We fit out mobile pipe shops to order, mostly one at a time for contractors who work far from any workshop. They keep asking for a pipe welding column and boom that arrives in a 20 ft ISO container (6,058 x 2,438 x 2,591 mm) and welds butt joints on spools a few hours later. We expect 30 a year. It travels by road and ship with the doors shut and everything inside, then works outdoors on levelled ground. Total mass must stay under 6 t. Leave the far end ready for a second station.

Pipe is DN50 to DN600 (60 to 610 mm), wall 3 to 60 mm, in lengths up to 6 m and spools up to 2 t. Elbows hang to one side, so from DN150 up allow 3 kN m out of balance. The weld stays on top of the pipe, at 200 to 350 mm/min round the surface. The torch, with up to 5 kg of its own gear, must get at any seam from half a metre off the gripped end to the free end, and cover a groove 70 mm wide. Pipe up to DN150 should lie no higher than 1.1 m, so the fitter can see into the joint.

The site gives 400 V three-phase, 32 A. The customer's 500 A welding source and our control cabinet stand alongside and plug in. The customer may also put a small jib crane on the roof at each end, 250 kg at 2 m; its foot has a 120 mm pilot and eight M16 on a 280 mm circle. We have a general steel fabrication and machine shop, with the usual outside foundries, forges, gear cutters, plastics moulders, platers, heat treaters and catalogue suppliers.

---

**What has to move**

The weld must stay on top, so the pipe turns and the torch waits above it. The torch then needs a long travel along the pipe, height for every diameter, a small reach across, and a weave.

A fixed column with a long boom comes to mind first. At 5.5 m overhang, a tube of 120 x 80 x 8 (I = 5.5 million mm4) sags about 19 mm under 400 N of head and controls and 22 mm under its own weight, and it has to fold away for shipping. I put the column on a rail carriage instead and lay the boom across the pipe. The same tube then overhangs about 930 mm and bends 0.1 mm. The carriage travels 6,290 mm, from inside the container to well outside.

Two tracks lie side by side: 660 gauge for the carriage, 530 for a hand trolley that carries the pipe's free end. A chuck headstock inside the container turns the other end. The tracks part 300 mm in from the container's end. For shipping, carriage and trolley roll onto the inner sections, the outer ones are unbolted, and the doors shut. The column's motor tops out at 2,300, which leaves 143 under the door lintel.

**Getting DN50 and DN600 onto one axis**

The trolley has two 150 mm rollers, in notches 170 or 320 apart. At their lowest they stand 836 above the ground, because jack nut, sleeve and deck fill the space below. A 610 pipe then has its axis at 836 + 345 = 1,181. With slightly more height in the rollers a fixed chuck at that level could serve all sizes, but it would lift small pipe above the 1.1 m limit. So the chuck lifts, from 950 to 1,270, and DN150 turns at 970.

Slide and chuck weigh about 460 kg, and half a 2 t spool adds 1,000: 14.3 kN. A 0.75 kW brake motor, 15:1 worm and Tr30 x 6 screw are rated for 20 kN at 9.3 mm/s. The screw hangs from its thrust bearing, so it is pulled, at 34 MPa in the core. Its lead angle is 4 degrees, which I don't trust to lock under vibration; hence the spring brake, and an idle safety nut under the load nut. The boom lift needs far less but gets the same head and drive, so there is one kind to stock.

**Turning and gripping**

On DN50, 350 mm/min is 1.9 rpm; on DN600, 200 mm/min is 0.1 rpm. A 1.1 kW motor gives 7.4 N m. Through 110:1 and a 20-tooth pinion on a 122-tooth slewing ring, 671:1 in all, 3 kN m needs 60% efficiency. On large pipe the motor creeps at 70 rpm, so its fan has a motor of its own. The tooth force is 3,000 / 0.366 = 8.2 kN, about 105 MPa in a module 6 tooth 41 wide.

For the grip I compare three jaws with two V jaws. Two Vs touch on four lines and need one screw fewer to set. Each M24 screw gives roughly 36 kN at 150 N m on the key. On DN150, 3 kN m then asks for a grip factor near 0.5, so the jaws have hardened teeth. From about 460 mm up, the pipe rests on the jaws' rounded tips instead; at that radius 0.2 is enough.

The 500 A must not return through the bearing balls. Jaws, sliders, ways and faceplate stay bare, and two 300 A brushes run on a copper ring.

**Column, boom and head**

The lift screw stands inside the 200 x 100 x 8 column, behind a slot. Four grooved rollers guide the saddle on hardened strips, which are bolted on so that they can be ground alone. The boom runs between four rollers and four acetal pads. Reach is set by a handwheel on a rack, 570 mm of it, and two knobs hold it.

Two closed actuators of 150 stroke trim the torch across and up; their screws lock themselves. A covered weaver adds 100 mm along the pipe. The nozzle can stand 48 mm over the crown of a 610 pipe.

The carriage weighs about 4.4 kN. With both axles driven, by a worm and a chain, the wheels grip to about 650 N, and some 70 N moves it.

**Rails that bridge from stand to stand**

At worst the trolley carries a whole 2 t spool and puts about 5.5 kN on each wheel. Two wheels 330 apart on a 2 m span bend a rail with 4.6 kN m. A 40 mm square bar alone would see 434 MPa. With a 15 x 60 web welded beneath, it sees 149, in S355, and sags about 4 mm.

**Container, crane and making**

Walls and roof are 2 mm sheet with rolled ribs; flat 6 mm plate would add about 1.2 t. The floor has the same pads and heavy bearer at both ends, ready for the second station. Each jib stands on a seat over a post. The seat rises 39 above the corner castings and covers part of their lifting holes, so it can't be welded on: four M16 screws hold it to a pad 30 thick, which is welded to the roof beam and closes the roof. The pad's holes are blind and let no water in. With 100 kg for the jib itself, the moment is 5.9 kN m: about 44 MPa in the post, 16.5 kN or 105 MPa in each of two seat screws, and about 20 kN on each of two M12 head bolts.

At thirty a year I want no patterns or dies. Frames are sawn section and laser-cut plate, welded, then drilled, with machined seats masked from paint. Chuck slide and faceplate are cut from thicker plate and faced on both sides, because slewing ring and rail blocks need flat metal. Shafts and rollers are turned, pinions hobbed, boxes folded. Gear motors, slewing ring, profile rails, actuators, feeder, torch and cable chain are bought.

Motor, control and encoder cables, welding cable and gas hose run through an 80-link chain between the tracks. A conduit loops from column to boom, long enough for the lowest lift and furthest reach. The return leads have slack for the chuck's lift.

Assembly starts with the welded container, then the headstock, brought in complete and held by four M16 bolts, then tracks, trolley and carriage. The saddle slides up the column before screw and motor go on top. The boom is laid in from the front and closed by the saddle's front plate, which also comes off for service. Doors go on last.

**Check against the brief**

- Container: plan size met. Height met once the two crane seats are unbolted: what stays on the roof ends 8 mm below the top of the corner castings. With the seats on, it can be neither stacked nor lifted from above. Strength in lifting, stacking and racking is to be worked out, then tested for the CSC approval that shipping requires.
- Doors shut with everything inside: met for the machine, once the outer tracks are unbolted and the cable chain is drawn in. To be tested for the loose parts, some 0.65 t: the track sections and the crane seats, 30 kg each, go in the empty far half, but the chain's trough is 5.1 m long and must lie along the wall beside the carriage, where 255 mm are free. Loose they would slide about, so six lashing rings for 10 kN each are welded to the floor over its joists and bearers. Between rings and wall 164 mm remain for the trough, which is 150 wide. With a second station these parts need another place.
- Road and ship: not shown. Two M16 bolts tie the carriage to the floor, but the trolley has only its rail brakes. It needs ties, and all fastenings must be worked out for the loads at sea.
- Under 6 t: met by estimate, 4.75 to 5.3 t with a pipe but without the control cabinet, which travels too and whose mass and place are still to be settled; to be weighed.
- DN50 to DN600: met, with 1% over for an oversize or oval DN600 pipe. The jaw nuts are 64 long for this; 3 mm more would leave only about 1 mm at nominal size. Each jaw needs some 99 turns from end to end.
- Wall 3 to 60 mm: open for thin pipe, which 36 kN from each jaw can crush. The screw torque for each size and wall, or a plug inside the pipe's end, has to be worked out.
- 6 m and 2 t: met, as long as the trolley stands so that the chuck carries no more than 1 t. The torch reaches 6.5 m from the gripped end.
- 3 kN m from DN150: missed for the grip. Motor and grip are both to be tested, the motor above all at a crawl. But a factor of 0.5 leaves no reserve, and a slipping elbow swings down. A lug welded to the pipe must sit between two stops in the faceplate's T-slots, both to be worked out for 3 kN m.
- 200 to 350 mm/min: met on range, up to 400 on DN50; steadiness at 70 motor rpm to be tested.
- Seams from 500 mm: met, from 445. Under DN350 the torch gets no nearer, since the head must stay in front of the faceplate.
- 70 mm groove: met, 100. Root runs in 60 mm wall are to be tested.
- 5 kg at the torch: shown only for the torch's rod, which 49 N at 160 mm bends with about 30 MPa. The weaver's rails and both actuators must be checked against their catalogue loads.
- DN150 below 1.1 m: met, 0.97.
- 400 V, 32 A: met for the station, whose motors take 1.1 + 2 + 2 + 2.7 = 7.8 A. The welding source puts some 20 kW into the arc at 500 A, draws more, and needs a supply of its own, which the site doesn't give: will the customer bring a generator?
- 500 A return: met, 600 A of brushes.
- Jib: foot fits; seat, post and roof to be load tested.
- Second station: met for floor and posts.
- Outdoors: rain protection for motors and feeder, and a wind screen for the shielding gas, are still to be designed.
- Welding within a few hours: unproven until unloading, bolting up and levelling the tracks have been timed.

One more trade-off, and one open hazard. With the reach drawn far back, the boom's tail would hit door leaf or post, so a switch bars inward travel. And the end stops are plain angle: a full trolley pushed out at walking pace will bend them. It could then run off with 2 t aboard, so a safe end to the track is missed. The stops need gussets and buffers, worked out with bolts and stand for that blow, about 1.1 kJ at 1 m/s.

The model that follows does not yet have the lug with its two stops, the stronger end stops, the trolley's ties or the protection from rain and wind. All four hold up its release. It also still lays the roof panels before the crane seats' pads. The pads must be welded to the roof beams first and the panels lowered over them, since a panel covers that weld.

design.py (build123d, millimetres) builds the pieces and their assembly, and ends with product, the parts list, where each made piece names the folder of its shop programs. Part 1 of 10:

FILE: design.py
"""Containerised pipe spool welding station: column and boom on a rail carriage, lifting chuck headstock, roller trolley."""
import math
from functools import cache
from math import acos, asin, cos, degrees, pi, radians, sin, sqrt, tan

from build123d import *


X, Y, UP = (1, 0, 0), (0, 1, 0), (0, 0, 1)
LEFT, FRONT, DOWN = (-1, 0, 0), (0, -1, 0), (0, 0, -1)
BOTH = (-1, 1)
CUT = Mode.SUBTRACT
CLEAR = {3: 3.4, 4: 4.5, 5: 5.5, 6: 6.6, 8: 9, 10: 11, 12: 13.5, 16: 17.5}  # clearance holes, ISO 273
PITCH = {3: 0.5, 4: 0.7, 5: 0.8, 6: 1, 8: 1.25, 10: 1.5, 12: 1.75, 16: 2, 20: 2.5, 24: 3}


def grid(w, h, x=0, y=0):
    """The corners of a hole pattern w by h about (x, y)."""
    return [(x + i * w / 2, y + j * h / 2) for i in BOTH for j in BOTH]


def ring(r, angles, x=0, y=0):
    """Places on a circle about (x, y)."""
    return [(x + r * cos(radians(a)), y + r * sin(radians(a))) for a in angles]


def at(x=0, y=0, z=0, up=UP, along=None):
    """A place whose own z points along up and whose own x along along."""
    return Location(Plane((x, y, z), x_dir=along or (Y if up in (X, LEFT) else X if up in (Y, FRONT, UP, DOWN) else None), z_dir=up))


# Container, ISO 668 1CC with doors at both ends
SHELL_W, SHELL_H, SHELL_L = 2438, 2591, 6058
CASTING = (162, 178, 118)  # ISO 1161
CASTING_HOLE = (89, 101.5)  # the top aperture from the side and from the end, ISO 1161
INSIDE, FRAME_IN = 1155, 88  # from the middle to the posts; how far the end frame lies behind the castings, so that shut doors and their gear stay inside them
FRAME_DEEP = CASTING[1] - FRAME_IN
CORNER_POST, HEADER, LINTEL, DOOR_SILL = (60, FRAME_DEEP, 8), (FRAME_DEEP, 110, 4), (FRAME_DEEP, 30, 3), (FRAME_DEEP, 140, 5)
BOTTOM_RAIL, TOP_RAIL, JOIST, BAYS = (60, 150, 4), (60, 60, 3), (50, 100, 3), 11
BEARER, BEARERS, BAY = (120, 140, 8), (2, 9), (SHELL_L - 2 * FRAME_IN) / BAYS  # a heavy joist under the chuck of each end's station
END_L, SIDE_L, CORNER_POST_L = SHELL_W - 2 * CASTING[0], SHELL_L - 2 * CASTING[1], SHELL_H - 2 * CASTING[2]
HEADER_Z = SHELL_H - CASTING[2]
FLOOR, FLOOR_T, FLOOR_PLATE_L = 170, 8, BAYS // 2 * BAY
WALL_H, WALL_X, ROOF_Z, PANELS, PANEL_T, PANEL_R = 2320, 1168, 2559, 5, 2, 16
ROOF_HALF, CLOSURE_T = 1190, 3  # the roof laps over the side rails and sheds its water there
ROOF_BEAM, ROOF_BEAM_SECTION, FLOOR_PAD, TRACK_PAD = 2530, (220, 20), (60, 20), (40, 20)
DOOR_W, DOOR_H, DOOR_Z, DOOR_GAP, DOOR_STILE, DOOR_RAIL = 1195, 2290, 1320, 40, (80, 40, 3), (40, 150, 3)
DOOR_RAIL_L = DOOR_W - DOOR_GAP - 2 * DOOR_STILE[0]
WALL_PANEL, ROOF_PANEL = (SIDE_L / PANELS, WALL_H, 4, 36), (SIDE_L / PANELS, 2 * ROOF_HALF, 3, 18)  # width, length, ribs, depth
DOOR_PANEL = (DOOR_RAIL_L, DOOR_H - 2 * DOOR_RAIL[1], 4, 28)
WINDOW_H, WINDOW_SILL, WINDOW_JAMB, WINDOW_BAR, WINDOW_DEEP, SHUTTER_T = 1070, 1020, 140, 45, (-25, 45), 20  # it takes the left wall's middle bay, between two short panels
LUMINAIRE, LUMINAIRE_CELLS, LUMINAIRE_STRAP = (260, 780, 55), (3, 6), (240, 40, 8)
ROOF_RIB = ROOF_PANEL[0] / ROOF_PANEL[2]
LUMINAIRE_Y, LUMINAIRE_Z, LUMINAIRE_BOLTS = CASTING[1] + 2.5 * ROOF_RIB, ROOF_Z - PANEL_T / 2 - LUMINAIRE_STRAP[2], grid(160, ROOF_RIB)  # it hangs on straps under two of the roof's ribs
HINGE_X, HINGE_Y, HINGES, LOCK_X = 1200, FRAME_IN - DOOR_STILE[1] / 2, (-950, -320, 320, 950), 1020
DOORS = (102, 110, 35, 65)  # how far each leaf stands open
LOCK_OUT, LOCK_Z, LOCK_SEAT, LOCK_BEARING, LOCK_BOLT, LOCK_TURN = 22, (DOOR_H - DOOR_RAIL[1]) / 2, 16, 40, 34, 90
RIVET_NUT = (11, 16)  # M8, flush, in the door rails' outer wall
DOOR_SEAL = (16, 6, 7, 11)  # how far it stands out at the hinges, toward the other leaf, and at top and bottom; its depth on the leaf
DOOR_LIP = 2  # its lips stand proud of the leaf, and the frame presses them flat
DOOR_OPEN = 223.2  # from shut
RETAINER, RETAINER_X = (50, 110, 5), DOOR_GAP + DOOR_STILE[0] + 2.5 * DOOR_RAIL_L / DOOR_PANEL[2]  # on a rib of each leaf; the lock bar's handle lies in it
CATCH, CATCH_PIN, CATCH_AT, CATCH_PLAY, SEAL_HOLE = (24, 82, 5), 10, (40, 33.7), 0.2, (6, -24)  # it hangs in front of the handle; its pin's height and how far it stands out
POST, POST_PLATE, POST_PLATE_T, POST_AT = (150, 150, 5), (180, 220), 12, (1030, 300)
POST_L = ROOF_BEAM - FLOOR - 2 * POST_PLATE_T
POST_BOLTS = grid(120, 180)
SEAT_BASE, SEAT_FLANGE, SEAT_T, SEAT_Z = 200, 360, 25, 2580  # the jib crane's seat on the roof over each post, unbolted for shipping; the jib is unshipped
SEAT_PILOT, SEAT_BOLTS = 120, ring(140, [22.5 + 45 * k for k in range(8)])  # for the jib's slewing foot
SEAT_PAD_T, SEAT_SCREWS, SEAT_HEAD = SEAT_Z - ROOF_BEAM - ROOF_BEAM_SECTION[1], grid(150, 150), 26  # the pad closes the roof and ends below the corner castings; the screws' heads lie in the flange
ROOF_HOLE, ROOF_HOLE_AT = (SEAT_BASE + 1, SEAT_BASE), (POST_AT[1] - CASTING[1], ROOF_HALF - POST_AT[0])
LASHINGS = [(s * 955, FRAME_IN + k * BAY) for s, k in ((-1, 1), (-1, 4), (-1, 7), (-1, 9), (1, 7), (1, 9))]  # over joists and bearers, for the track sections and the trough
WALL_RIB = WALL_PANEL[0] / WALL_PANEL[2]
MAINS_BOX, MAINS_AT = (600, 700, 250), (CASTING[1] + 6 * WALL_RIB, 1935)  # distribution cabinet on the right wall: width, height, depth; y and z
LIGHT_BOX, LIGHT_AT = (400, 300, 200), (CASTING[1] + 3 * WALL_RIB, 2170)  # lighting box
WALL_BOX_T, WALL_BOX_DOOR, WALL_LUG, WALL_GLAND = 1.5, 20, (30, 40, 3), (110, 60, 22)  # the glands: from the side, from the back, length
WALL_STRAP = (640, 40, WALL_X - PANEL_T / 2 - INSIDE)  # two are welded across the wall's ribs for each box
STATION_Z, STATION_BOLT = 1200, 45  # a second emergency stop, on the crane post and facing the chuck

# Tracks
RAIL, RAIL_L, LONG_RAIL_L = 40, 2000, 2400
SPLICE_Y = 300  # both tracks part here, behind the shut doors: carriage and trolley stay on the inner sections
RAIL_WEB, RAIL_WEB_SHORT = (15, 60), 100  # under the free spans
RAIL_TOP = FLOOR + RAIL
LEFT_X, LEFT_GAUGE, LEFT_JOINTS = -500, 660, (1970, -800, -3200, -5200)
RIGHT_X, RIGHT_GAUGE, RIGHT_JOINTS = 485, 530, (800, -1200, -3200, -5200)
TIE, TIE_IN, TIE_BOLT_IN = (40, 30), 75, 60
STAND, PAD_T, LEG_IN = (50, 50, 4), 10, 20
PAD_Z = FLOOR - PAD_T
LEG_L = PAD_Z - STAND[1]
STOP, STOP_L = (100, 100, 10), 120
CHAIN_X, CHAIN_W, CHAIN_H, CHAIN_LINK, CHAIN_BEND, CHAIN_LUG = 35, 115, 50, 65, 30, 17
CHAIN_RUNS, CHAIN_SAG, CHAIN_END_Y, CHAIN_BOLT, CHAIN_FOOT = (40, 35), 80, -530, 30, 50  # links in the lower and the upper run
TROUGH, TROUGH_L, TROUGH_Y, TROUGH_BOLT = (150, 40, 3), 5125, -100, 65
STRAP, STRAP_L, CHAIN_PAD_L = (50, 8), 295, 100
STRAP_X = LEFT_X + LEFT_GAUGE / 2 - LEG_IN + STAND[0] / 2
TROUGH_Z = STRAP[1] + TROUGH[2]
CHAIN_Z = TROUGH_Z + CHAIN_H / 2
GLIDE, GLIDE_Y, GLIDE_NOSE = (130, 6), (230, 1900), (60, 3)  # the shelf that carries the upper run inside the container
GLIDE_LEGS, GLIDE_LEG_W, GLIDE_LEG_H, GLIDE_FOOT, GLIDE_BOLT = (400, 1030, 1780), 50, 110, (60, 6), 35

# Carriage
CAR_Y, DECK, DECK_T, SKIRT_T, SKIRT_H = -860, 800, 20, 10, 75
PARKED, TRANSIT_BOLTS = 2000, [(s * 195, -100) for s in BOTH]  # for shipping, two M16 tie bolts go through the deck into the floor at this travel
WHEEL_D, WHEEL_W, TREAD_W, FLANGE_H = 110, 60, 44, 8
AXLE_Z, AXLE_Y, AXLE_D, AXLE_END_D = RAIL_TOP + WHEEL_D / 2, 300, 25, 20
AXLE_HALF = (LEFT_GAUGE - WHEEL_W) / 2
PILLOW_X, PILLOW_H, PILLOW_BOLTS, PILLOW_FOOT = 250, 36.5, 105, 15  # UCP205
BEAM = (60, 30)
DECK_Z = AXLE_Z + PILLOW_H + BEAM[1]
DECK_TOP = DECK_Z + DECK_T
TORQUE_T, TORQUE_BOLT = 15, 45
SPROCKET_AT, SPROCKET_TEETH, SPROCKET_HUB, SPROCKET_KEY_L, ROLLER_CHAIN = 150, 22, (45, 32), 25, (9.525, 8.2, 13.5)  # a chain 06B-1 (pitch, height, width) drives the front axle too
SPROCKET_R = ROLLER_CHAIN[0] / 2 / sin(pi / SPROCKET_TEETH)
CHAIN_GUARD, CHAIN_GUARD_L, GUARD_END, GUARD_END_BOLT = (50, 110, 2), 700, (35, 112, 3), 21  # a channel that hangs from the deck round chain and sprockets
CHAIN_GUARD_Z, AXLE_NOTCH = DECK_Z - GUARD_END[1], AXLE_D + 4
FEEDER, FEEDER_AT, FEEDER_FOOT = (480, 200, 270), (13, -280), 38
FEEDER_BOLTS, FEEDER_STUDS, VALVE_AT, VALVE_BOLTS = grid(510, 140), grid(380, 140), (-142, -20), [(0, -21), (0, 21)]
BOX_BOLTS = grid(220, 100)
CAR_BOX_AT, BASE_BOX_AT, COUPLER_AT = (240, 160), (640, 2520), (190, 2520)
BASE_BOX_SIZE, BASE_BOX_BOLTS, FLOOR_EARTH_AT = (480, 240, 160), grid(510, 200), (290, -240)
BASE_GLANDS = {name: 42 * k - 210 for k, name in enumerate(("motors", "control", "encoders", "chuck", "chuck encoder", "lift", "lift encoder", "low limit", "high limit", "stop", "earth"))}
COUPLER, COUPLER_BOLTS, COUPLER_PORTS = (240, 50, 90), grid(270, 40), {"gas": -90, "torch": -35, "return 1": 25, "return 2": 85}
TOW_T, TOW_X, TOW_Y, CHAIN_END_Z = 8, 320, CHAIN_END_Y - CAR_Y, DECK_TOP - 36
GLIDE_TOP = FLOOR + GLIDE_LEG_H + GLIDE[1]
BOX_GLANDS, BOX_GLAND_OUT, BOX_GLAND_Z, END_GLANDS, END_GLAND_OUT = (-66, -22, 22, 66), 92, 32, (-18, 18), 113
TOW_BOLTS = [(20, -20), (20, 20), (60, 0)]
CAR_SWITCH, SWITCH_SHELF, SWITCH_SHELF_Z, DECK_DUCT, DECK_DUCT_D = (150, 375), (50, 30, 15), 266, (160, AXLE_Y + 20), 24
EARTH_AT, LUG_EYE_T, LOCK_WASHER = (115, -200), 1, (6.1, 11.8, 1.6)  # from a connection box; DIN 127 B M6

# Limit switches, and the bolts that trip them
SWITCH_T, SWITCH_BOLT, SWITCH_SINK, DOG_GAP = 12, 10, 4.5, 2
DOG_ARM, DOG_REACH, DOG_OUT, DOG_BOLT, DOG_HEAD = (20, 40, 75), 60, 35, 11, 6.4

# Gear motors: worm centres, hand, output bore, output flange's face, its diameter, bolt circle radius, bolt, motor's flange from the output, IEC frame, the motor's axis from the output
LIFT_DRIVE = (50, 1, 24, 78, 126, 54, 8, 80, 80, 50)
TRAVEL_DRIVE = (50, 1, 25, 78, 126, 54, 8, 150, 71, 50)
CHUCK_DRIVE = (90, -1, 35, 110, 210, 94, 10, 466, 90, 126)
CHUCK_CASE = (-220, -20, -66, 126, 72)  # the worm's housing: from and to across, from and to downward, half its depth
CHUCK_STACK = ((228, 150), (190, 271), (215, 290), (180, 300), (215, 321), (160, 420))  # first stage and the motor's end shield below it: diameter, and how far down each step reaches
IEC = {71: (105, 138, 213, 112, 14), 80: (200, 156, 290, 124, 19), 90: (136, 166, 215, 148, 24)}  # flange, housing, length, terminal box, shaft; frame 90 without its end shield
DRIVE_FLANGE_T = 10
FAN_MOTOR, FAN_GLAND = (40, 45), (14, 12)  # the chuck motor creeps on large pipe, so its fan has a motor of its own; diameter and length

# Column and lift
COLUMN, COLUMN_Y, COLUMN_L = (200, 100, 8), -900, 1685
FOOT, FOOT_T = (320, 240), 20
FOOT_BOLTS = [(x, y) for x in (-135, -45, 45, 135) for y in (-90, 90)]
COLUMN_Z = DECK_TOP + FOOT_T
CAP, CAP_T = (220, 130), 15
CAP_TOP = COLUMN_Z + COLUMN_L + CAP_T
SLOT_W, SLOT_Z, WINDOW_W, WINDOW_Z = 66, (862, 1970), 80, (2000, 2040)
STRIP, STRIP_L, STRIP_Z, STRIP_OUT, STRIP_BOLT_X = (45, 15), 1160, 820, 115, 81
STRIP_BOLTS, STRIP_SINK = [40 + 90 * k for k in range(13)], 8.5
COLUMN_TOOLING = grid(2 * STRIP_BOLT_X, 810, 0, STRIP_Z + STRIP_L / 2 - COLUMN_Z)
HEAD_D, HEAD_H, HEAD_WEB = 126, 50, (15, 21)
HEAD_DOWEL, HEAD_DOWELS = (6, 20), ring(50, (45, 225))
SCREW_D, SCREW_LEAD, SCREW_KEY_Z = 30, 6, 128
LOCK_NUT_H, LOCK_THREAD = 10.5, (34, 15)  # each screw hangs on a nut that a socket tightens from above, and that its nylon ring locks; where its thread starts, and its length
NUT_BLOCK, NUT_D, NUT_REACH = (60, 110, 70), 45, 75
NUT_BOLTS = grid(32, 44)
STEADY, STEADY_Z, STEADY_BOLT, STEADY_SHIM = (60, 70, 40), 872, 17, 2
COLUMN_SWITCH_Y, COLUMN_GLAND_Z = DOG_REACH - NUT_REACH, (470, 1990)
LIFT_STOP, STOP_COLLAR, NUT_FLANGE = (50, 22, 70), (55, 18), (58, 12)
SAFETY_NUT, NUT_DOG = (3, 25), 4  # the wear gap and the length of the idle nut under each load nut; how deep the set screw stands in the load nut
NUT_BELOW = NUT_FLANGE[1] + sum(SAFETY_NUT)

# Saddle and boom
SADDLE, SADDLE_X, SADDLE_Z = (560, 250), -450, 1525
BACK_T, FRONT_T, SHELF_T, SHELF_W = 20, 15, 15, 130
SADDLE_Y = COLUMN_Y - NUT_REACH
FRONT_Y = SADDLE_Y - BACK_T - SHELF_W
GUIDE_R, GUIDE_SPAN = 30, 160
GUIDES = grid(2 * (STRIP_OUT + GUIDE_R), GUIDE_SPAN, LEFT_X - SADDLE_X)
SHELF_BOLTS = grid(440, SADDLE[1] - SHELF_T)
LIFT = (STEADY_Z + STEADY[2] + NUT_BELOW + NUT_BLOCK[2] // 2 - SADDLE_Z, 330)
LIFT_STOP_Z = SADDLE_Z + NUT_BLOCK[2] / 2 + LIFT[1]
COLUMN_SWITCHES, SADDLE_DOG = [SADDLE_Z + end for end in LIFT], (LEFT_X + COLUMN[0] / 2 + DOG_OUT - SADDLE_X, 0)
BOOM, BOOM_L, BOOM_X, BOOM_Z = (80, 120, 8), 1500, -235, 1520
BOOM_Y = SADDLE_Y - BACK_T - SHELF_W / 2
BOOM_TOP = BOOM_Z + BOOM[1] / 2
ROLLER_D, ROLLER_W, ROLLER_PIN = 44, 76, 12
ROLLERS = grid(480, BOOM[1] + ROLLER_D, 0, BOOM_Z - SADDLE_Z)
LOWER_ROLLERS, UPPER_ROLLERS, ROLLER_SET, ROLLER_SET_Y = ROLLERS[::2], ROLLERS[1::2], 3, 52  # screws set the upper rollers down on the boom
KEEPERS = [(x, 110) for x, _ in UPPER_ROLLERS]
PADS = [(s * 215, BOOM_Z - SADDLE_Z) for s in BOTH]
PAD_H, PAD_SPIGOT, KNOB_BOSS_H = (SHELF_W - BOOM[0]) / 2, (20, 8), 30
RACK_M, RACK_TEETH, RACK, PINION_TEETH = 2, 100, (20, 30), 20
RACK_L = RACK_TEETH * pi * RACK_M
PINION_AT = (147, BOOM_Z - BOOM[1] / 2 + RACK_M - RACK_M * PINION_TEETH / 2 - SADDLE_Z)
RACK_X = SADDLE_X + PINION_AT[0] + 13.5 * pi * RACK_M
RACK_BOLTS, RACK_BOLT_Z = (-270, -90, 90, 270), 19
HANDWHEEL_OUT = 45
PINION_PLAY = 0.8  # between the flanges of its two bushes
TRAY, TRAY_X, TRAY_POST, TRAY_POST_H = (80, 40, 3), (-950, 220), (20, 40), 76
REACH = (SADDLE_X + SADDLE[0] / 2 - TRAY_X[1] + TRAY_POST[0], SADDLE_X - SADDLE[0] / 2 - TRAY_X[0] - TRAY_POST[0])
PAD_PLAY = 1  # behind the front pads; the knobs take it up
REACH_SAFE, REACH_SWITCH, REACH_FLAG = -150, (-390, BOOM_Z + 46), (16, 10)  # further back than this the boom's tail would not pass the door post, and the switch leaves its flag
REACH_FLAG_L, REACH_LEAD = REACH[1] - REACH_SAFE + 15, (40, 6)
BOOM_CAP_T, BOOM_GLAND_X, BOOM_OUTLET_X = 6, -945, 235

# Control box
PANEL, PANEL_DEEP, LID_DEEP, SHEET_T, SHEET_R = (316, 352), 148, 22, 1.5, 1.5
PANEL_X, PANEL_Y = 410, -1015
PANEL_Z = BOOM_TOP + PANEL[1] / 2
LID = (PANEL[0] + 2 * SHEET_T + 0.2, PANEL[1] + 2 * SHEET_T + 0.2)
LID_Y = PANEL_Y - PANEL_DEEP - 4
CORNER_GAP, GASKET = 0.2, (10, 3.5)  # the box's rim presses the gasket 1 in
BUSHING_WALL, SIDE_DUCT_D = 3, 14
LID_BOLT, LID_BOLT_IN, BOX_FOOT, BOX_EARTH = 130, 14, (280, 80, 6), (120, -135)
PANEL_BOLTS, PANEL_DUCT, PANEL_DUCT_D, PANEL_SIDE_DUCT, HANDLE_SPAN, HANDLE_DEEP = (-120, 70), -30, 44, (-84, 45), 160, 80
DEVICE_HOLE = 22.3  # IEC 60947-5-1
LAMPS, POTS = [(-104, 101), (-36, 101)], [(-104, 56), (-28, 56)]
BLACK_BUTTONS, GREEN_BUTTON, RED_BUTTON, STOP_BUTTON = [(-55, -22), (42, -95)], (102, -22), (102, -95), (-55, -95)
KEYPAD, KEYPAD_AT, KEYPAD_BOLT = (110, 130), (70, 83), 50
BOARD, BOARD_T, BOARD_AT, STANDOFF_H = (200, 100), 1.6, (0, 50), 10
BOARD_BOLTS = grid(190, 90) + [(0, -45), (0, 45)]
BOARD_PLUGS = {"supply": (-62, -36), "cross": (-32, -36), "torch": (24, -36), "weave": (54, -36), "plc": (78, -36), "knobs": (-50, 36), "jog": (22, 36), "homes": (56, 36)}
TERMINALS_AT, TERMINALS_BOLT, TERMINAL_WAYS = (0, -80), 95, [12 * k - 78 for k in range(14)]

# Weaver and torch slides: x along the travel, z up from the base
END_BLOCK, SLIDER, SLIDE_AXIS, SLIDER_SINK = (15, 80, 44), (60, 80, 30), 24, 8.5
MINI_H, MINI_RAIL_H, MINI_SINK, MINI_PITCH, MINI_BOLTS, MINI_Y = 16, 10, 4.5, 40, grid(25, 25), 22  # miniature profile rails, size 15
WEAVE_IN, END_BOLT_Y = 180, 34
SLIDER_TOP = MINI_H + SLIDER[2]
SLIDER_BOLTS, NEMA_BOLTS, NEMA_PILOT, NUT_BOLT = grid(44, 24), grid(31, 31), 22, 8  # NEMA 17
STEPPER_L, BUFFER, BUFFER_AT = 58, (12, 10, 6), (29, 30)
FLAG, FLAG_L, FLAG_BOLT = (25, 25, 3), 24, (6, 30)
WEAVE_STROKE = WEAVE_IN - SLIDER[0] - 2 * BUFFER[1]
SLIDE_CASE, SLIDE_STROKE, SLIDE_MOTOR_L = (250, 50, 42), 150, 65  # cross and torch slide: two like closed units
TABLE_L, TABLE_TOP, TABLE_BOLTS, SLIDE_SLIT = 70, 55, grid(40, 30), (17, 3)
SLIDE_FOOT, SLIDE_BOLTS, SLIDE_TAP = 70, grid(30, 30), 11  # a hole pattern under each end of the case
CROSS_AT, TORCH_AT = -60, -45  # the torch can rise to 48 over the crown of a 610 pipe on the rollers' outer notches
HANGER, HANGER_L, HANGER_BOLT = (50, 75, 8), 260, (80, 30)
HANGER_SCREWS = grid(2 * SLIDE_FOOT + 30, 30)
CROSS_X, CROSS_Y, CROSS_Z = 385, BOOM_Y - 10, BOOM_Z - 105
ARM_T, ARM_R, ARM_SIDE, ARM_TAIL, HEAD_Y = 10, 15, 60, 35, -1250
ARM_X, ARM_Y = CROSS_X + CROSS_AT, CROSS_Y - TABLE_TOP
BASE_T, UPRIGHT_X, UPRIGHT_Z = 10, ARM_X - ARM_SIDE, CROSS_Z - SLIDE_FOOT
WEAVER, WEAVER_X, WEAVER_Y, WEAVER_TOP, WEAVER_DEEP, WEAVER_OFF = (280, 152), 205, -1455, 1255, 84, 30
DROP_BOLTS, COVER_BOLT, HOME_AT, WEAVER_DUCT, WEAVER_DUCT_D = (-1325, -1380), 80, (-55, 54), (125, -45), 18
DROP_X = UPRIGHT_X - TABLE_TOP - BASE_T / 2
SHOE, SHOE_SINK, TORCH_ROD_D, ROD_SEAT, ROD_ENDS, TORCH_X = (60, 40, 22), 5.5, 15, 14, (30, 22), 385
TORCH_Z = WEAVER_TOP - BASE_T - SLIDER_TOP - SHOE[2] / 2
NECK_D, CLAMP_L, CLAMP_LUG, CLAMP_W, CLAMP_T, CLAMP_BOLT, CLAMP_SLIT, CLAMP_SET = 16, 40, 22, 36, 24, 15, 1.5, 28
TORCH_ROD_L = TORCH_X - CLAMP_L - WEAVER_X - SHOE[1] / 2
NECK_UP, NECK_R, NECK_BEND, NECK_RUN, GRIP_L, TORCH_TIP = 35, 45, 60, 25, 140, 104

# Headstock
CHUCK_Z, FACE_Y, FACE_D, FACE_T, CHUCK_TURN = 970, 1220, 900, 40, -32
SILL, SILL_X, SILL_Y, SILL_L = (100, 100, 6), 325, 820, 1300
SILL_TOP = FLOOR + SILL[1]
CROSS_BEAM, CROSS_BEAMS, CROSS_BEAM_Z = (150, 100, 6), (1150, 2040), 265
SPAN = 2 * SILL_X - SILL[0]
LUG, LUG_T, LUG_BOLT, LUGS = (70, 100), 12, 42, (900, 1960)
PILLAR, PILLAR_L, PILLAR_CAP_T = (100, 100, 8), 1230, 15
RING_H, RING_STEP, RING_M, RING_TEETH, RING_BORE, RING_RACE, DRIVE_TEETH = 44, 12, 6, 122, 572, 644, 20
RING_BOLTS = ring(345, [22.5 + 45 * k for k in range(8)])
INNER_BOLTS = ring(300, [a + b for a in (0, 180) for b in (30, 60, 90, 120, 150)])
RING_DOWEL, RACE_DOWELS, GEAR_DOWELS = (12, 32), ring(300, (45, 225)), ring(340, (15, 195))  # they set the mesh, and carry the chuck while its screws go in
DIAMOND_LAND = 2  # the second pin of each pair is relieved to two lands, so that it only stops the turn
SLIDE_T, GUIDE_H, GUIDE_RAIL_L, GUIDE_RAIL_Z, BLOCK_SPAN = 25, 40, 780, 705, 340  # size 25 profile rails
SLIDE_Y = FACE_Y + FACE_T + RING_H + RING_STEP + SLIDE_T
LAND = (26, GUIDE_RAIL_L + 10, 1)  # milled under each rail
PILLAR_Y = SLIDE_Y + GUIDE_H - LAND[2] + PILLAR[1] / 2
GUIDE_BOLTS = [30 + 60 * k for k in range(13)]
BLOCKS, BLOCK_BOLTS = grid(2 * SILL_X, BLOCK_SPAN), grid(35, 35)
BRIDGE_W, BRIDGE_T, BRIDGE_TOP, CHUCK_NUT_Z, CHUCK_SCREW_L = 125, 25, 1165, -235, 544
DRIVE_ANGLE = 190
DRIVE_AT = ring(RING_M * (RING_TEETH + DRIVE_TEETH) / 2, [DRIVE_ANGLE])[0]
DRIVE_SPIGOT, DRIVE_TUBE_L, DRIVE_BOLTS, EAR = 90, 650, ring(60, (45, 135, 225, 315)), 90
DRIVE_TUBE, DRIVE_PLATE_T, DRIVE_PILOT = (76, 6), 15, (3, 10)  # the tube is let so far into boss and flange
DRIVE_KEY_Z = DRIVE_TUBE_L + CHUCK_DRIVE[3]
DRIVE_SHIM, DRIVE_SHIM_Z = (35.1, 45, 2), DRIVE_KEY_Z + CHUCK_CASE[4]  # DIN 988, chosen from 0.2 to 3.8 thick, so that the circlip goes in whatever the welded tube's length
PINION_W, PINION_BORE, PINION_Z, DRIVE_CLIP_Z = 41, 40, -SLIDE_T - RING_STEP, DRIVE_SHIM_Z + DRIVE_SHIM[2] + 0.1
GUARD_T, GUARD_W, GUARD_BOLT, GUARD_GAP = 2, 79, 50, 4
GUARD_SPAN = 2 * (EAR + GUARD_T) + 1
SHROUD_R, SHROUD_W, SHROUD_BOLTS = 405, 78, (15, 83, 151)  # two like bands on the slide's rim close the ring gear in, to 3 behind the faceplate
GUARD_EDGES = [DRIVE_AT[1] + s * GUARD_SPAN / 2 for s in (1, -1)]
GUARD_LEGS = [EAR + GUARD_T - DRIVE_AT[0] - sqrt((SHROUD_R + GUARD_T + 0.5) ** 2 - min(abs(y), abs(y - s * GUARD_T)) ** 2) for y, s in zip(GUARD_EDGES, (1, -1))]  # upper and lower leg, up to the shroud
SHROUD_ENDS = [180 - degrees(asin(y / SHROUD_R)) for y in GUARD_EDGES]
SHROUD_ARC = (360 + SHROUD_ENDS[0] - SHROUD_ENDS[1]) / 2 - 0.1
SHROUD_TURNS = (SHROUD_ENDS[0] - SHROUD_ARC, SHROUD_ENDS[1])
BRUSHES, BRUSH_BOLT, RETURN_T, RETURN_BOLTS = [(s * 115, -164) for s in BOTH], 28, 6, ring(160, (0, 90, 180, 270))
CHUCK_LIFT, SLIDE_DOG = (-20, 300), (PILLAR[0] / 2 - SILL_X + DOG_OUT, -245)
PILLAR_SWITCHES = [CHUCK_Z + SLIDE_DOG[1] + end for end in CHUCK_LIFT]
FACE_SLOT_W, FACE_SLOT_OUT, FACE_SLOTS = 20, 415, {45: 170, 90: 250, 135: 170, 225: 170, 270: 250, 315: 170}
FACE_TEE, FACE_SLOT_DEEP = (32, 10), 26  # blind T-slots for M14 hammer-head bolts (DIN 261), which go in through the slot
WAY, WAY_L, WAY_IN, WAY_REBATE = (50, 40), 740, 50, 12
WAY_BOLTS, WAY_BOLT_Y, WAY_SINK = (-340, -120, 120, 340), 80, 11
JAW_W, JAW_T, JAW_VEE, JAW_BACK, JAW_BOLT = 170, 25, 20, 50, (22, 68)
JAW_SLIDER, JAW_NUT_L, JAW_NUT_IN, JAW_NUT_BOLT = (120, 200, 20), 64, -25, (22, 32)  # the nut reaches in under the pipe's end
JAW_SCREW_D, JAW_SCREW_FROM, JAW_BLOCK, JAW_BLOCK_R, JAW_BLOCK_BOLT, JAW_JOURNAL, JAW_SQUARE = 24, 8, (25, 110), 375, 42, 20, 16
BLOCK_DOWEL, JAW_BLOCK_DOWELS = (12, 36), [(JAW_BLOCK_R + JAW_BLOCK[0] / 2, s * 22) for s in BOTH]  # they take the jaw screw's thrust
JAW_TOOTH, JAW_TEETH = (7.2, 2.5, 1), 11  # pitch, depth and crest; 150 N m on the key gives 36 kN, with which the hardened teeth need a grip factor near 0.5 for 3000 N m on DN150, without reserve
PIPE_D, PIPE_WALL, PIPE_L, ELBOW_R, WELD_W = 159, 6, 4830, 229, 14  # DN150
JAW_AT = PIPE_D / 2 / cos(radians(JAW_VEE))
JAW_RANGE = (-53, 243)  # pipe of 60 to 616

# Trolley
TROLLEY_Y, TROLLEY, TROLLEY_TOP, TROLLEY_SKIRT = -1830, (670, 440), 440, (83, 108)
TROLLEY_Z = TROLLEY_TOP - DECK_T
RUNNER_D, RUNNER_Y, FORK_T, FORK_IN, RUNNER_PIN = 100, 165, 12, 33, 16
RUNNER_Z = RAIL_TOP + RUNNER_D / 2
BRAKE_BOSS_H, BRAKE_D, BRAKE_L, BRAKE_OUT = 50, 20, 325, 15
LEVER_T, LEVER_PIVOT, LEVER_TOP, LEVER_LOW, LEVER_TAIL, LEVER_OPEN = 20, (-20, 30), 45, 12, 120, 6  # each screw swings a lever against its rail's outer side; from the middle of the rail's top
CHEEK_T, CHEEK_PLAY, BRAKE_PIN, LEVER_STOP_X = 10, 0.3, (12, 40), 33
LEVER_STOP = (LEVER_STOP_X, LEVER_PIVOT[1] + (LEVER_TOP - LEVER_PIVOT[1] + BRAKE_PIN[0] / 2 + (LEVER_STOP_X - LEVER_PIVOT[0]) * sin(radians(LEVER_OPEN))) / cos(radians(LEVER_OPEN)))
SLEEVE_D, SLEEVE_H, SLEEVE_SPIGOT, SLEEVE_SEAT, JACK_KEY_Z, JACK_KEY_TURN = 100, 126, 70, 4, 510, 45
SLEEVE_NECK, JACK_SKIRT, JACK_BAR_L = (80, 26), 35, 250  # the nut's skirt runs on the sleeve's neck, and is the screw's upper guide
JACK_D, JACK_LEAD, JACK_Z, JACK_SPIGOT, JACK = 48, 5, 215, 36, (-5, 275)
JACK_NUT_Z, JACK_NUT_D, JACK_NUT_H, JACK_NUT_SEAT, JACK_BAR_Z, JACK_BAR_SEAT = TROLLEY_TOP + SLEEVE_H - SLEEVE_SEAT + 14, 90, 86, 3, 66, (18, 20)
JACK_BAR_D = 20  # each bar is pressed through the nut's wall up to its shoulder, and ends 1 short of the screw
CRADLE, CRADLE_T, CRADLE_BOSS_H, NOTCH_Z, NOTCHES = (560, 200, 143), 15, 45, 124, (85, 160)
SUPPORT_D, SUPPORT_W, SUPPORT_PIN = 150, 120, 22
SUPPORT_CLIP = SUPPORT_W / 2 + 0.1  # a circlip outside each bearing takes the thrust of a pipe that creeps endwise
SUPPORT_Z = CHUCK_Z - sqrt(((SUPPORT_D + PIPE_D) / 2) ** 2 - NOTCHES[0] ** 2)
CRADLE_Z = SUPPORT_Z - NOTCH_Z
JACK_L = CRADLE_Z - CRADLE_BOSS_H - JACK_Z

BEARINGS = {6002: (15, 32, 9), 6204: (20, 47, 14), 6205: (25, 52, 15), 6207: (35, 72, 17)}
BEARING_GRIP = 0.02  # seats of outer rings are N7
KEYS = {6: (6, 3.5, 2.8), 8: (7, 4, 3.3), 10: (8, 5, 3.3), 12: (8, 5, 3.3)}  # DIN 6885: height, depth in the shaft, depth in the hub
CAR_KEY_L, DRIVE_KEY_L, PINION_KEY_L, CHUCK_KEY_L = 40, 63, 32, 100
CIRCLIPS = {20: (1.2, 19, 2.6, 4, 4, 2, 3.6), 25: (1.2, 23.9, 3, 4.4, 4, 2, 4), 35: (1.5, 33, 3.9, 5.6, 5, 2.5, 5)}  # DIN 471: thickness, groove, width, the lugs' height, width, hole and gap
WHEEL_SEAT, WHEEL_FLAT = 20, 5  # a handwheel's seat: its length, and the flat for the set screw, from the axis


# Features that many pieces share

def block(x0, x1, y0, y1, z0, z1, mode=Mode.ADD):
    with Locations(((x0 + x1) / 2, (y0 + y1) / 2, (z0 + z1) / 2)):
        Box(abs(x1 - x0), abs(y1 - y0), abs(z1 - z0), mode=mode)


def pegs(points, d, length, way=UP, mode=Mode.ADD):
    with Locations(*[at(*p, up=way) for p in points]):
        Cylinder(d / 2, length, align=(Align.CENTER, Align.CENTER, Align.MIN), mode=mode)


def holes(points, d, depth, way=UP):
    pegs(points, d, depth, way, CUT)


def on(points, z):
    return [(x, y, z) for x, y in points]


def outline(points, radius=0):
    with BuildSketch() as sketch:
        with BuildLine():
            Polyline(*points, close=True)
        make_face()
        if radius:
            fillet(sketch.vertices(), radius)
    return sketch.sketch


def profile(points):
    """Half a section as (radius, z), to be revolved about z."""
    return Plane.XZ * outline(points)


def stepped(steps, lead=0.5):
    """Half a shaft's section from (diameter, from, to), with a lead-in at each outer corner."""
    points = [(0, steps[0][1])]
    for k, (d, z0, z1) in enumerate(steps):
        before, after = (steps[j][0] if 0 <= j < len(steps) else 0 for j in (k - 1, k + 1))
        points += [(d / 2 - lead, z0), (d / 2, z0 + lead)] if d - before > 2.5 * lead else [(d / 2, z0)]
        points += [(d / 2, z1 - lead), (d / 2 - lead, z1)] if d - after > 2.5 * lead else [(d / 2, z1)]
    return profile(points + [(0, steps[-1][2])])


def box_section(w, h, wall):
    with BuildSketch() as sketch:
        RectangleRounded(w, h, 1.5 * wall)
        RectangleRounded(w - 2 * wall, h - 2 * wall, 0.5 * wall, mode=CUT)
    return sketch.sketch


def channel_section(w, h, wall):
    return outline([(-w / 2, 0), (w / 2, 0), (w / 2, h), (w / 2 - wall, h), (w / 2 - wall, wall), (wall - w / 2, wall), (wall - w / 2, h), (-w / 2, h)])


def angle_section(w, h, wall):
    return outline([(0, 0), (w, 0), (w, wall), (wall, wall), (wall, h), (0, h)])


def u_section(w, h, t, r):
    """A strip bent to a U, w over its legs."""
    with BuildSketch() as sketch:
        add(channel_section(w, h, t))
        fillet(sketch.vertices().group_by(Axis.Y)[1], r)
        fillet([v for v in sketch.vertices() if abs(v.Y) < 1e-6], r + t)
    return sketch.sketch


def sheet_tray(w, h, deep, closed=False):
    """A sheet with four flanges bent up. closed: the flanges reach on to meet at the corners, which are welded shut and ground."""
    bend = SHEET_T + SHEET_R
    extrude(Plane.XZ * u_section(w, deep, SHEET_T, SHEET_R), amount=h / 2 - bend, both=True)
    extrude(Plane.YZ * u_section(h, deep, SHEET_T, SHEET_R), amount=w / 2 - bend, both=True)
    for s in BOTH * closed:
        block(s * w / 2, s * (w / 2 - SHEET_T), SHEET_T - h / 2, h / 2 - SHEET_T, bend + SHEET_T, deep)
        block(SHEET_T + CORNER_GAP - w / 2, w / 2 - SHEET_T - CORNER_GAP, s * h / 2, s * (h / 2 - SHEET_T), bend + SHEET_T, deep)


def gear_section(module, teeth, backlash):
    """Involute teeth of 20 degrees with the root that a hob leaves, the first on +x."""
    pitch, tip, nose, deep, step = module * teeth / 2, module * (teeth / 2 + 1), 0.2 * module, 1.05 * module, 360 / teeth
    base, land = pitch * cos(radians(20)), pi * module / 4 + backlash / 2 - deep * tan(radians(20)) - nose / cos(radians(20))
    roll = lambda r: degrees(tan(acos(base / r)) - acos(base / r))
    flank = []  # radius, angle from the tooth's middle
    for a in map(radians, (0, 20, 40, 55, 65, 70)):
        x, y = deep * tan(a) + nose * sin(a), pitch - deep - nose * cos(a)
        flank.append((math.hypot(x, y), step / 2 - degrees(math.atan2(x, y) - (deep * tan(a) - land) / pitch)))
    for r in [flank[-1][0] + (tip - flank[-1][0]) * f for f in (0.15, 0.4, 0.7, 1)]:
        flank.append((r, degrees((pi * module / 2 - backlash) / 2 / pitch) + roll(pitch) - roll(r)))
    (root, foot), (_, crest), edges = flank[0], flank[-1], []
    for a in [k * step for k in range(teeth)]:
        edges += [Edge.make_spline([Vector(ring(r, [a + s * half])[0]) for r, half in flank]) for s in BOTH]
        edges.append(Edge.make_three_point_arc(*ring(tip, (a - crest, a, a + crest))))
        edges.append(Edge.make_three_point_arc(*ring(root, (a + foot, a + step / 2, a + step - foot))))
    return Face(Wire(edges))


def key_seat(d, width, length, z):
    """A DIN 6885 seat on the +x side of a shaft along z."""
    extrude(Plane((d / 2 - KEYS[width][1], 0, z), x_dir=UP, z_dir=X) * key_outline(width, length), amount=width, mode=CUT)


def key_outline(width, length):
    with BuildSketch() as sketch:
        SlotOverall(length, width)
    return sketch.sketch


def wheel_flat(z):
    """The flat on a handwheel's seat that starts at z."""
    block(WHEEL_FLAT, 10, -10, 10, z + 2, z + WHEEL_SEAT, CUT)


def keyway(d, width, z0, z1):
    block(0, d / 2 + KEYS[width][2], -width / 2, width / 2, z0, z1, CUT)


def hexagon(across):
    with BuildSketch() as sketch:
        RegularPolygon(across / 2, 6, major_radius=False)
    return sketch.sketch


def plate(w, h, t, radius=0, x=0, y=0):
    extrude(outline([(x - w / 2, y - h / 2), (x + w / 2, y - h / 2), (x + w / 2, y + h / 2), (x - w / 2, y + h / 2)], radius), amount=t, dir=UP)


# Standard parts

@cache
def make_cap_screw(d, length):
    head, key = {3: (5.5, 2.5), 4: (7, 3), 5: (8.5, 4), 6: (10, 5), 8: (13, 6), 10: (16, 8), 12: (18, 10), 16: (24, 14)}[d]
    with BuildPart() as screw:
        revolve(stepped([(d, -length, 0), (head, 0, d)], 0.06 * d), Axis.Z)
        extrude(Plane.XY.offset(d) * hexagon(key), amount=-0.55 * d, mode=CUT)
    return screw.part


@cache
def make_button_screw(d, length):
    head, high, key = {4: (7.6, 2.2, 2.5), 6: (10.5, 3.3, 4)}[d]
    with BuildPart() as screw:
        revolve(profile([(0, -length), (d / 2, -length), (d / 2, 0), (head / 2, 0), (head / 2, 0.15 * high), (0.42 * head, 0.6 * high), (0.27 * head, high), (0, high)]), Axis.Z)
        extrude(Plane.XY.offset(high) * hexagon(key), amount=-0.6 * high, mode=CUT)
    return screw.part


@cache
def make_sunk_screw(d, length):
    with BuildPart() as screw:
        revolve(profile([(0, -length), (d / 2, -length), (d / 2, -0.62 * d), (1.12 * d, 0), (0, 0)]), Axis.Z)
        extrude(hexagon(0.6 * d), amount=-0.4 * d, mode=CUT)
    return screw.part


@cache
def make_hex_bolt(d, length):
    across, high = {8: (13, 5.3), 10: (16, 6.4), 12: (18, 7.5), 16: (24, 10)}[d]
    with BuildPart() as bolt:
        extrude(hexagon(across), amount=high)
        pegs([(0, 0, 0)], d, length, DOWN)
    return bolt.part


@cache
def make_set_screw(d, length):
    with BuildPart() as screw:
        revolve(stepped([(d, -length, 0)], 0.6), Axis.Z)
        extrude(hexagon(d / 2), amount=-0.4 * d, mode=CUT)
    return screw.part


@cache
def make_hex_nut(d):
    flats, h = {6: (10, 5.2), 8: (13, 6.8), 10: (16, 8.4), 16: (24, 14.8)}[d]
    with BuildPart() as nut:
        extrude(hexagon(flats), amount=h)
        holes([(0, 0, 0)], d, h)
    return nut.part


@cache
def make_dowel(d, length):
    with BuildPart() as pin:  # ISO 8734, m6
        revolve(stepped([(d + 0.02, 0, length)], d / 10), Axis.Z)
    return pin.part


def make_diamond_pin(d, length):
    """Its upper half bears on two lands that face along y."""
    with BuildPart() as pin:
        revolve(stepped([(d + 0.02, 0, length / 2), (d - 0.01, length / 2, length)], d / 10), Axis.Z)  # shank m6, head g6
        with BuildSketch(Plane.XY.offset(length / 2)):
            Circle(d)
            Polygon((d / 4, 0), (DIAMOND_LAND / 2, d / 2), (0, 3 * d / 4), (-DIAMOND_LAND / 2, d / 2), (-d / 4, 0), (-DIAMOND_LAND / 2, -d / 2), (0, -3 * d / 4), (DIAMOND_LAND / 2, -d / 2), align=None, mode=CUT)
        extrude(amount=length / 2, mode=CUT)
    return pin.part


@cache
def make_sleeve_part(bore, outside, length, flange=0, flange_t=0):
    """A washer, bush or bearing ring that stands on z = 0; a flange lies below."""
    with BuildPart() as part:
        pegs([(0, 0, 0)], outside, length)
        if flange:
            pegs([(0, 0, 0)], flange, flange_t, DOWN)
        holes([(0, 0, -flange_t)], bore, length + flange_t)
    return part.part


def make_inner_ring(number):
    bore, outside, width = BEARINGS[number]
    return make_sleeve_part(bore, bore + 0.32 * (outside - bore), width)


def make_outer_ring(number):
    bore, outside, width = BEARINGS[number]
    return make_sleeve_part(bore + 0.32 * (outside - bore) + 0.2, outside, width)


# Thrust ball bearing 51205
LIFT_THRUST_BORE = 25  # bore of the shaft washer
LIFT_THRUST_OD = 47  # outside diameter of the housing washer
LIFT_THRUST_H = 15  # height
LIFT_THRUST_HB = 27  # bore of the housing washer, clear of the shaft
LIFT_THRUST_R = 0.6  # smallest corner radius of the washers
LIFT_THRUST_BALL = 8.731  # ball diameter
LIFT_THRUST_N = 11  # balls


def lift_thrust_helper(bore, outside):
    with BuildPart() as washer:
        Cylinder(outside / 2, (LIFT_THRUST_H - 0.55 * LIFT_THRUST_BALL) / 2, align=(Align.CENTER, Align.CENTER, Align.MIN))
        Cylinder(bore / 2, LIFT_THRUST_H, mode=Mode.SUBTRACT)
        fillet(washer.edges().filter_by(GeomType.CIRCLE).group_by(Axis.Z)[0], LIFT_THRUST_R)
        with Locations((0, 0, LIFT_THRUST_H / 2 + 0.02 * LIFT_THRUST_BALL - 0.02)):
            Torus((LIFT_THRUST_BORE + LIFT_THRUST_OD) / 4, 0.52 * LIFT_THRUST_BALL, mode=Mode.SUBTRACT)  # the groove that the balls run in
    return washer.part


def make_lift_thrust_housing_washer():
    return lift_thrust_helper(LIFT_THRUST_HB, LIFT_THRUST_OD)


def make_lift_thrust_balls():
    with BuildPart() as balls:
        Cylinder((LIFT_THRUST_BORE + LIFT_THRUST_OD) / 4 + 0.58 * LIFT_THRUST_BALL, 0.35 * LIFT_THRUST_BALL)  # the cage
        Cylinder((LIFT_THRUST_BORE + LIFT_THRUST_OD) / 4 - 0.58 * LIFT_THRUST_BALL, LIFT_THRUST_H, mode=Mode.SUBTRACT)
        with PolarLocations((LIFT_THRUST_BORE + LIFT_THRUST_OD) / 4, LIFT_THRUST_N):
            Sphere(LIFT_THRUST_BALL / 2)
    return Pos(0, 0, LIFT_THRUST_H / 2) * balls.part


def make_lift_thrust_shaft_washer():
    return Location((0, 0, LIFT_THRUST_H), (180, 0, 0)) * lift_thrust_helper(LIFT_THRUST_BORE, LIFT_THRUST_OD - 0.2)


# Thrust ball bearing 51110
JACK_THRUST_BORE = 50  # bore of the shaft washer
JACK_THRUST_OD = 70  # outside diameter of the housing washer
JACK_THRUST_H = 14  # height
JACK_THRUST_HB = 52  # bore of the housing washer, clear of the shaft
JACK_THRUST_R = 0.6  # smallest corner radius of the washers
JACK_THRUST_BALL = 7.938  # ball diameter
JACK_THRUST_N = 21  # balls


def jack_thrust_helper(bore, outside):
    with BuildPart() as washer:
        Cylinder(outside / 2, (JACK_THRUST_H - 0.55 * JACK_THRUST_BALL) / 2, align=(Align.CENTER, Align.CENTER, Align.MIN))
        Cylinder(bore / 2, JACK_THRUST_H, mode=Mode.SUBTRACT)
        fillet(washer.edges().filter_by(GeomType.CIRCLE).group_by(Axis.Z)[0], JACK_THRUST_R)
        with Locations((0, 0, JACK_THRUST_H / 2 + 0.02 * JACK_THRUST_BALL - 0.02)):
            Torus((JACK_THRUST_BORE + JACK_THRUST_OD) / 4, 0.52 * JACK_THRUST_BALL, mode=Mode.SUBTRACT)  # the groove that the balls run in
    return washer.part


def make_jack_thrust_housing_washer():
    return jack_thrust_helper(JACK_THRUST_HB, JACK_THRUST_OD)


def make_jack_thrust_balls():
    with BuildPart() as balls:
        Cylinder((JACK_THRUST_BORE + JACK_THRUST_OD) / 4 + 0.58 * JACK_THRUST_BALL, 0.35 * JACK_THRUST_BALL)  # the cage
        Cylinder((JACK_THRUST_BORE + JACK_THRUST_OD) / 4 - 0.58 * JACK_THRUST_BALL, JACK_THRUST_H, mode=Mode.SUBTRACT)
        with PolarLocations((JACK_THRUST_BORE + JACK_THRUST_OD) / 4, JACK_THRUST_N):
            Sphere(JACK_THRUST_BALL / 2)
    return Pos(0, 0, JACK_THRUST_H / 2) * balls.part


def make_jack_thrust_shaft_washer():
    return Location((0, 0, JACK_THRUST_H), (180, 0, 0)) * jack_thrust_helper(JACK_THRUST_BORE, JACK_THRUST_OD - 0.2)

@cache
def make_circlip(d):
    thick, groove, width, lug, lug_w, hole, gap = CIRCLIPS[d]
    inner, across = groove / 2, gap / 2 + lug_w / 2  # it sits on the groove's floor; from the middle to a plier hole
    with BuildPart() as clip:
        with BuildSketch() as flat:
            with Locations((0, 0.2 * width)):
                Circle(inner + 0.8 * width)  # off centre: the ring thins towards its lugs
            with Locations((-across, -0.6 * inner), (across, -0.6 * inner)):
                Rectangle(lug_w, inner + lug, align=(Align.CENTER, Align.MAX))
            Circle(inner + lug, mode=Mode.INTERSECT)
            Circle(inner, mode=CUT)
            Rectangle(gap, inner + 2 * lug, align=(Align.CENTER, Align.MAX), mode=CUT)
            fillet(flat.vertices(), 0.15 * width)
            down = sqrt((inner + lug - hole) ** 2 - across**2)
            with Locations((-across, -down), (across, -down)):
                Circle(hole / 2, mode=CUT)  # for the pliers
        extrude(amount=thick)
    return clip.part


@cache
def make_key(width, length):
    with BuildPart() as key:
        extrude(key_outline(width, length), amount=KEYS[width][0])
    return key.part


@cache
def make_lock_nut():
    with BuildPart() as nut:  # GUK M25 x 1.5
        pegs([(0, 0, 0)], 38, LOCK_NUT_H)
        holes([(0, 0, 0)], 25, LOCK_NUT_H)
        with PolarLocations(19, 4):
            Box(4, 5, 2 * LOCK_NUT_H, mode=CUT)
    return nut.part


@cache
def make_eye_bolt():
    with BuildPart() as eye:  # DIN 580, M16
        revolve(profile([(0, -27), (8, -27), (8, 0), (17.5, 0), (17.5, 5), (12, 13), (0, 13)]), Axis.Z)
        with Locations(at(0, 0, 30.5, FRONT)):
            Torus(24.5, 5.5)
    return eye.part


@cache
def make_handwheel():
    with BuildPart() as wheel:  # DIN 950, 100
        pegs([(0, 0, 0)], 28, 20)
        with Locations((0, 0, 16)):
            Torus(43, 7)
        with PolarLocations(26, 3, 60):
            with Locations((0, 0, 15)):
                Box(32, 9, 6)
        holes([(0, 0, 0)], 12, 30)
        holes([(0, 0, 8)], 6, 14, X)
    return wheel.part


@cache
def make_clamp_knob():
    with BuildPart() as knob:  # DIN 464, M10
        revolve(stepped([(10, -40, 0), (20, 0, 13), (36, 13, 23)], 1), Axis.Z)
        holes(on(ring(18.6, range(0, 360, 20)), 13), 3, 10)
    return knob.part


@cache
def make_gland():
    with BuildPart() as gland:  # M25 x 1.5
        extrude(hexagon(30), amount=7)
        revolve(stepped([(25, -8, 0), (28, 0, 20), (22, 20, 26)], 1), Axis.Z)
        holes([(0, 0, -8)], 17, 34)
    return gland.part
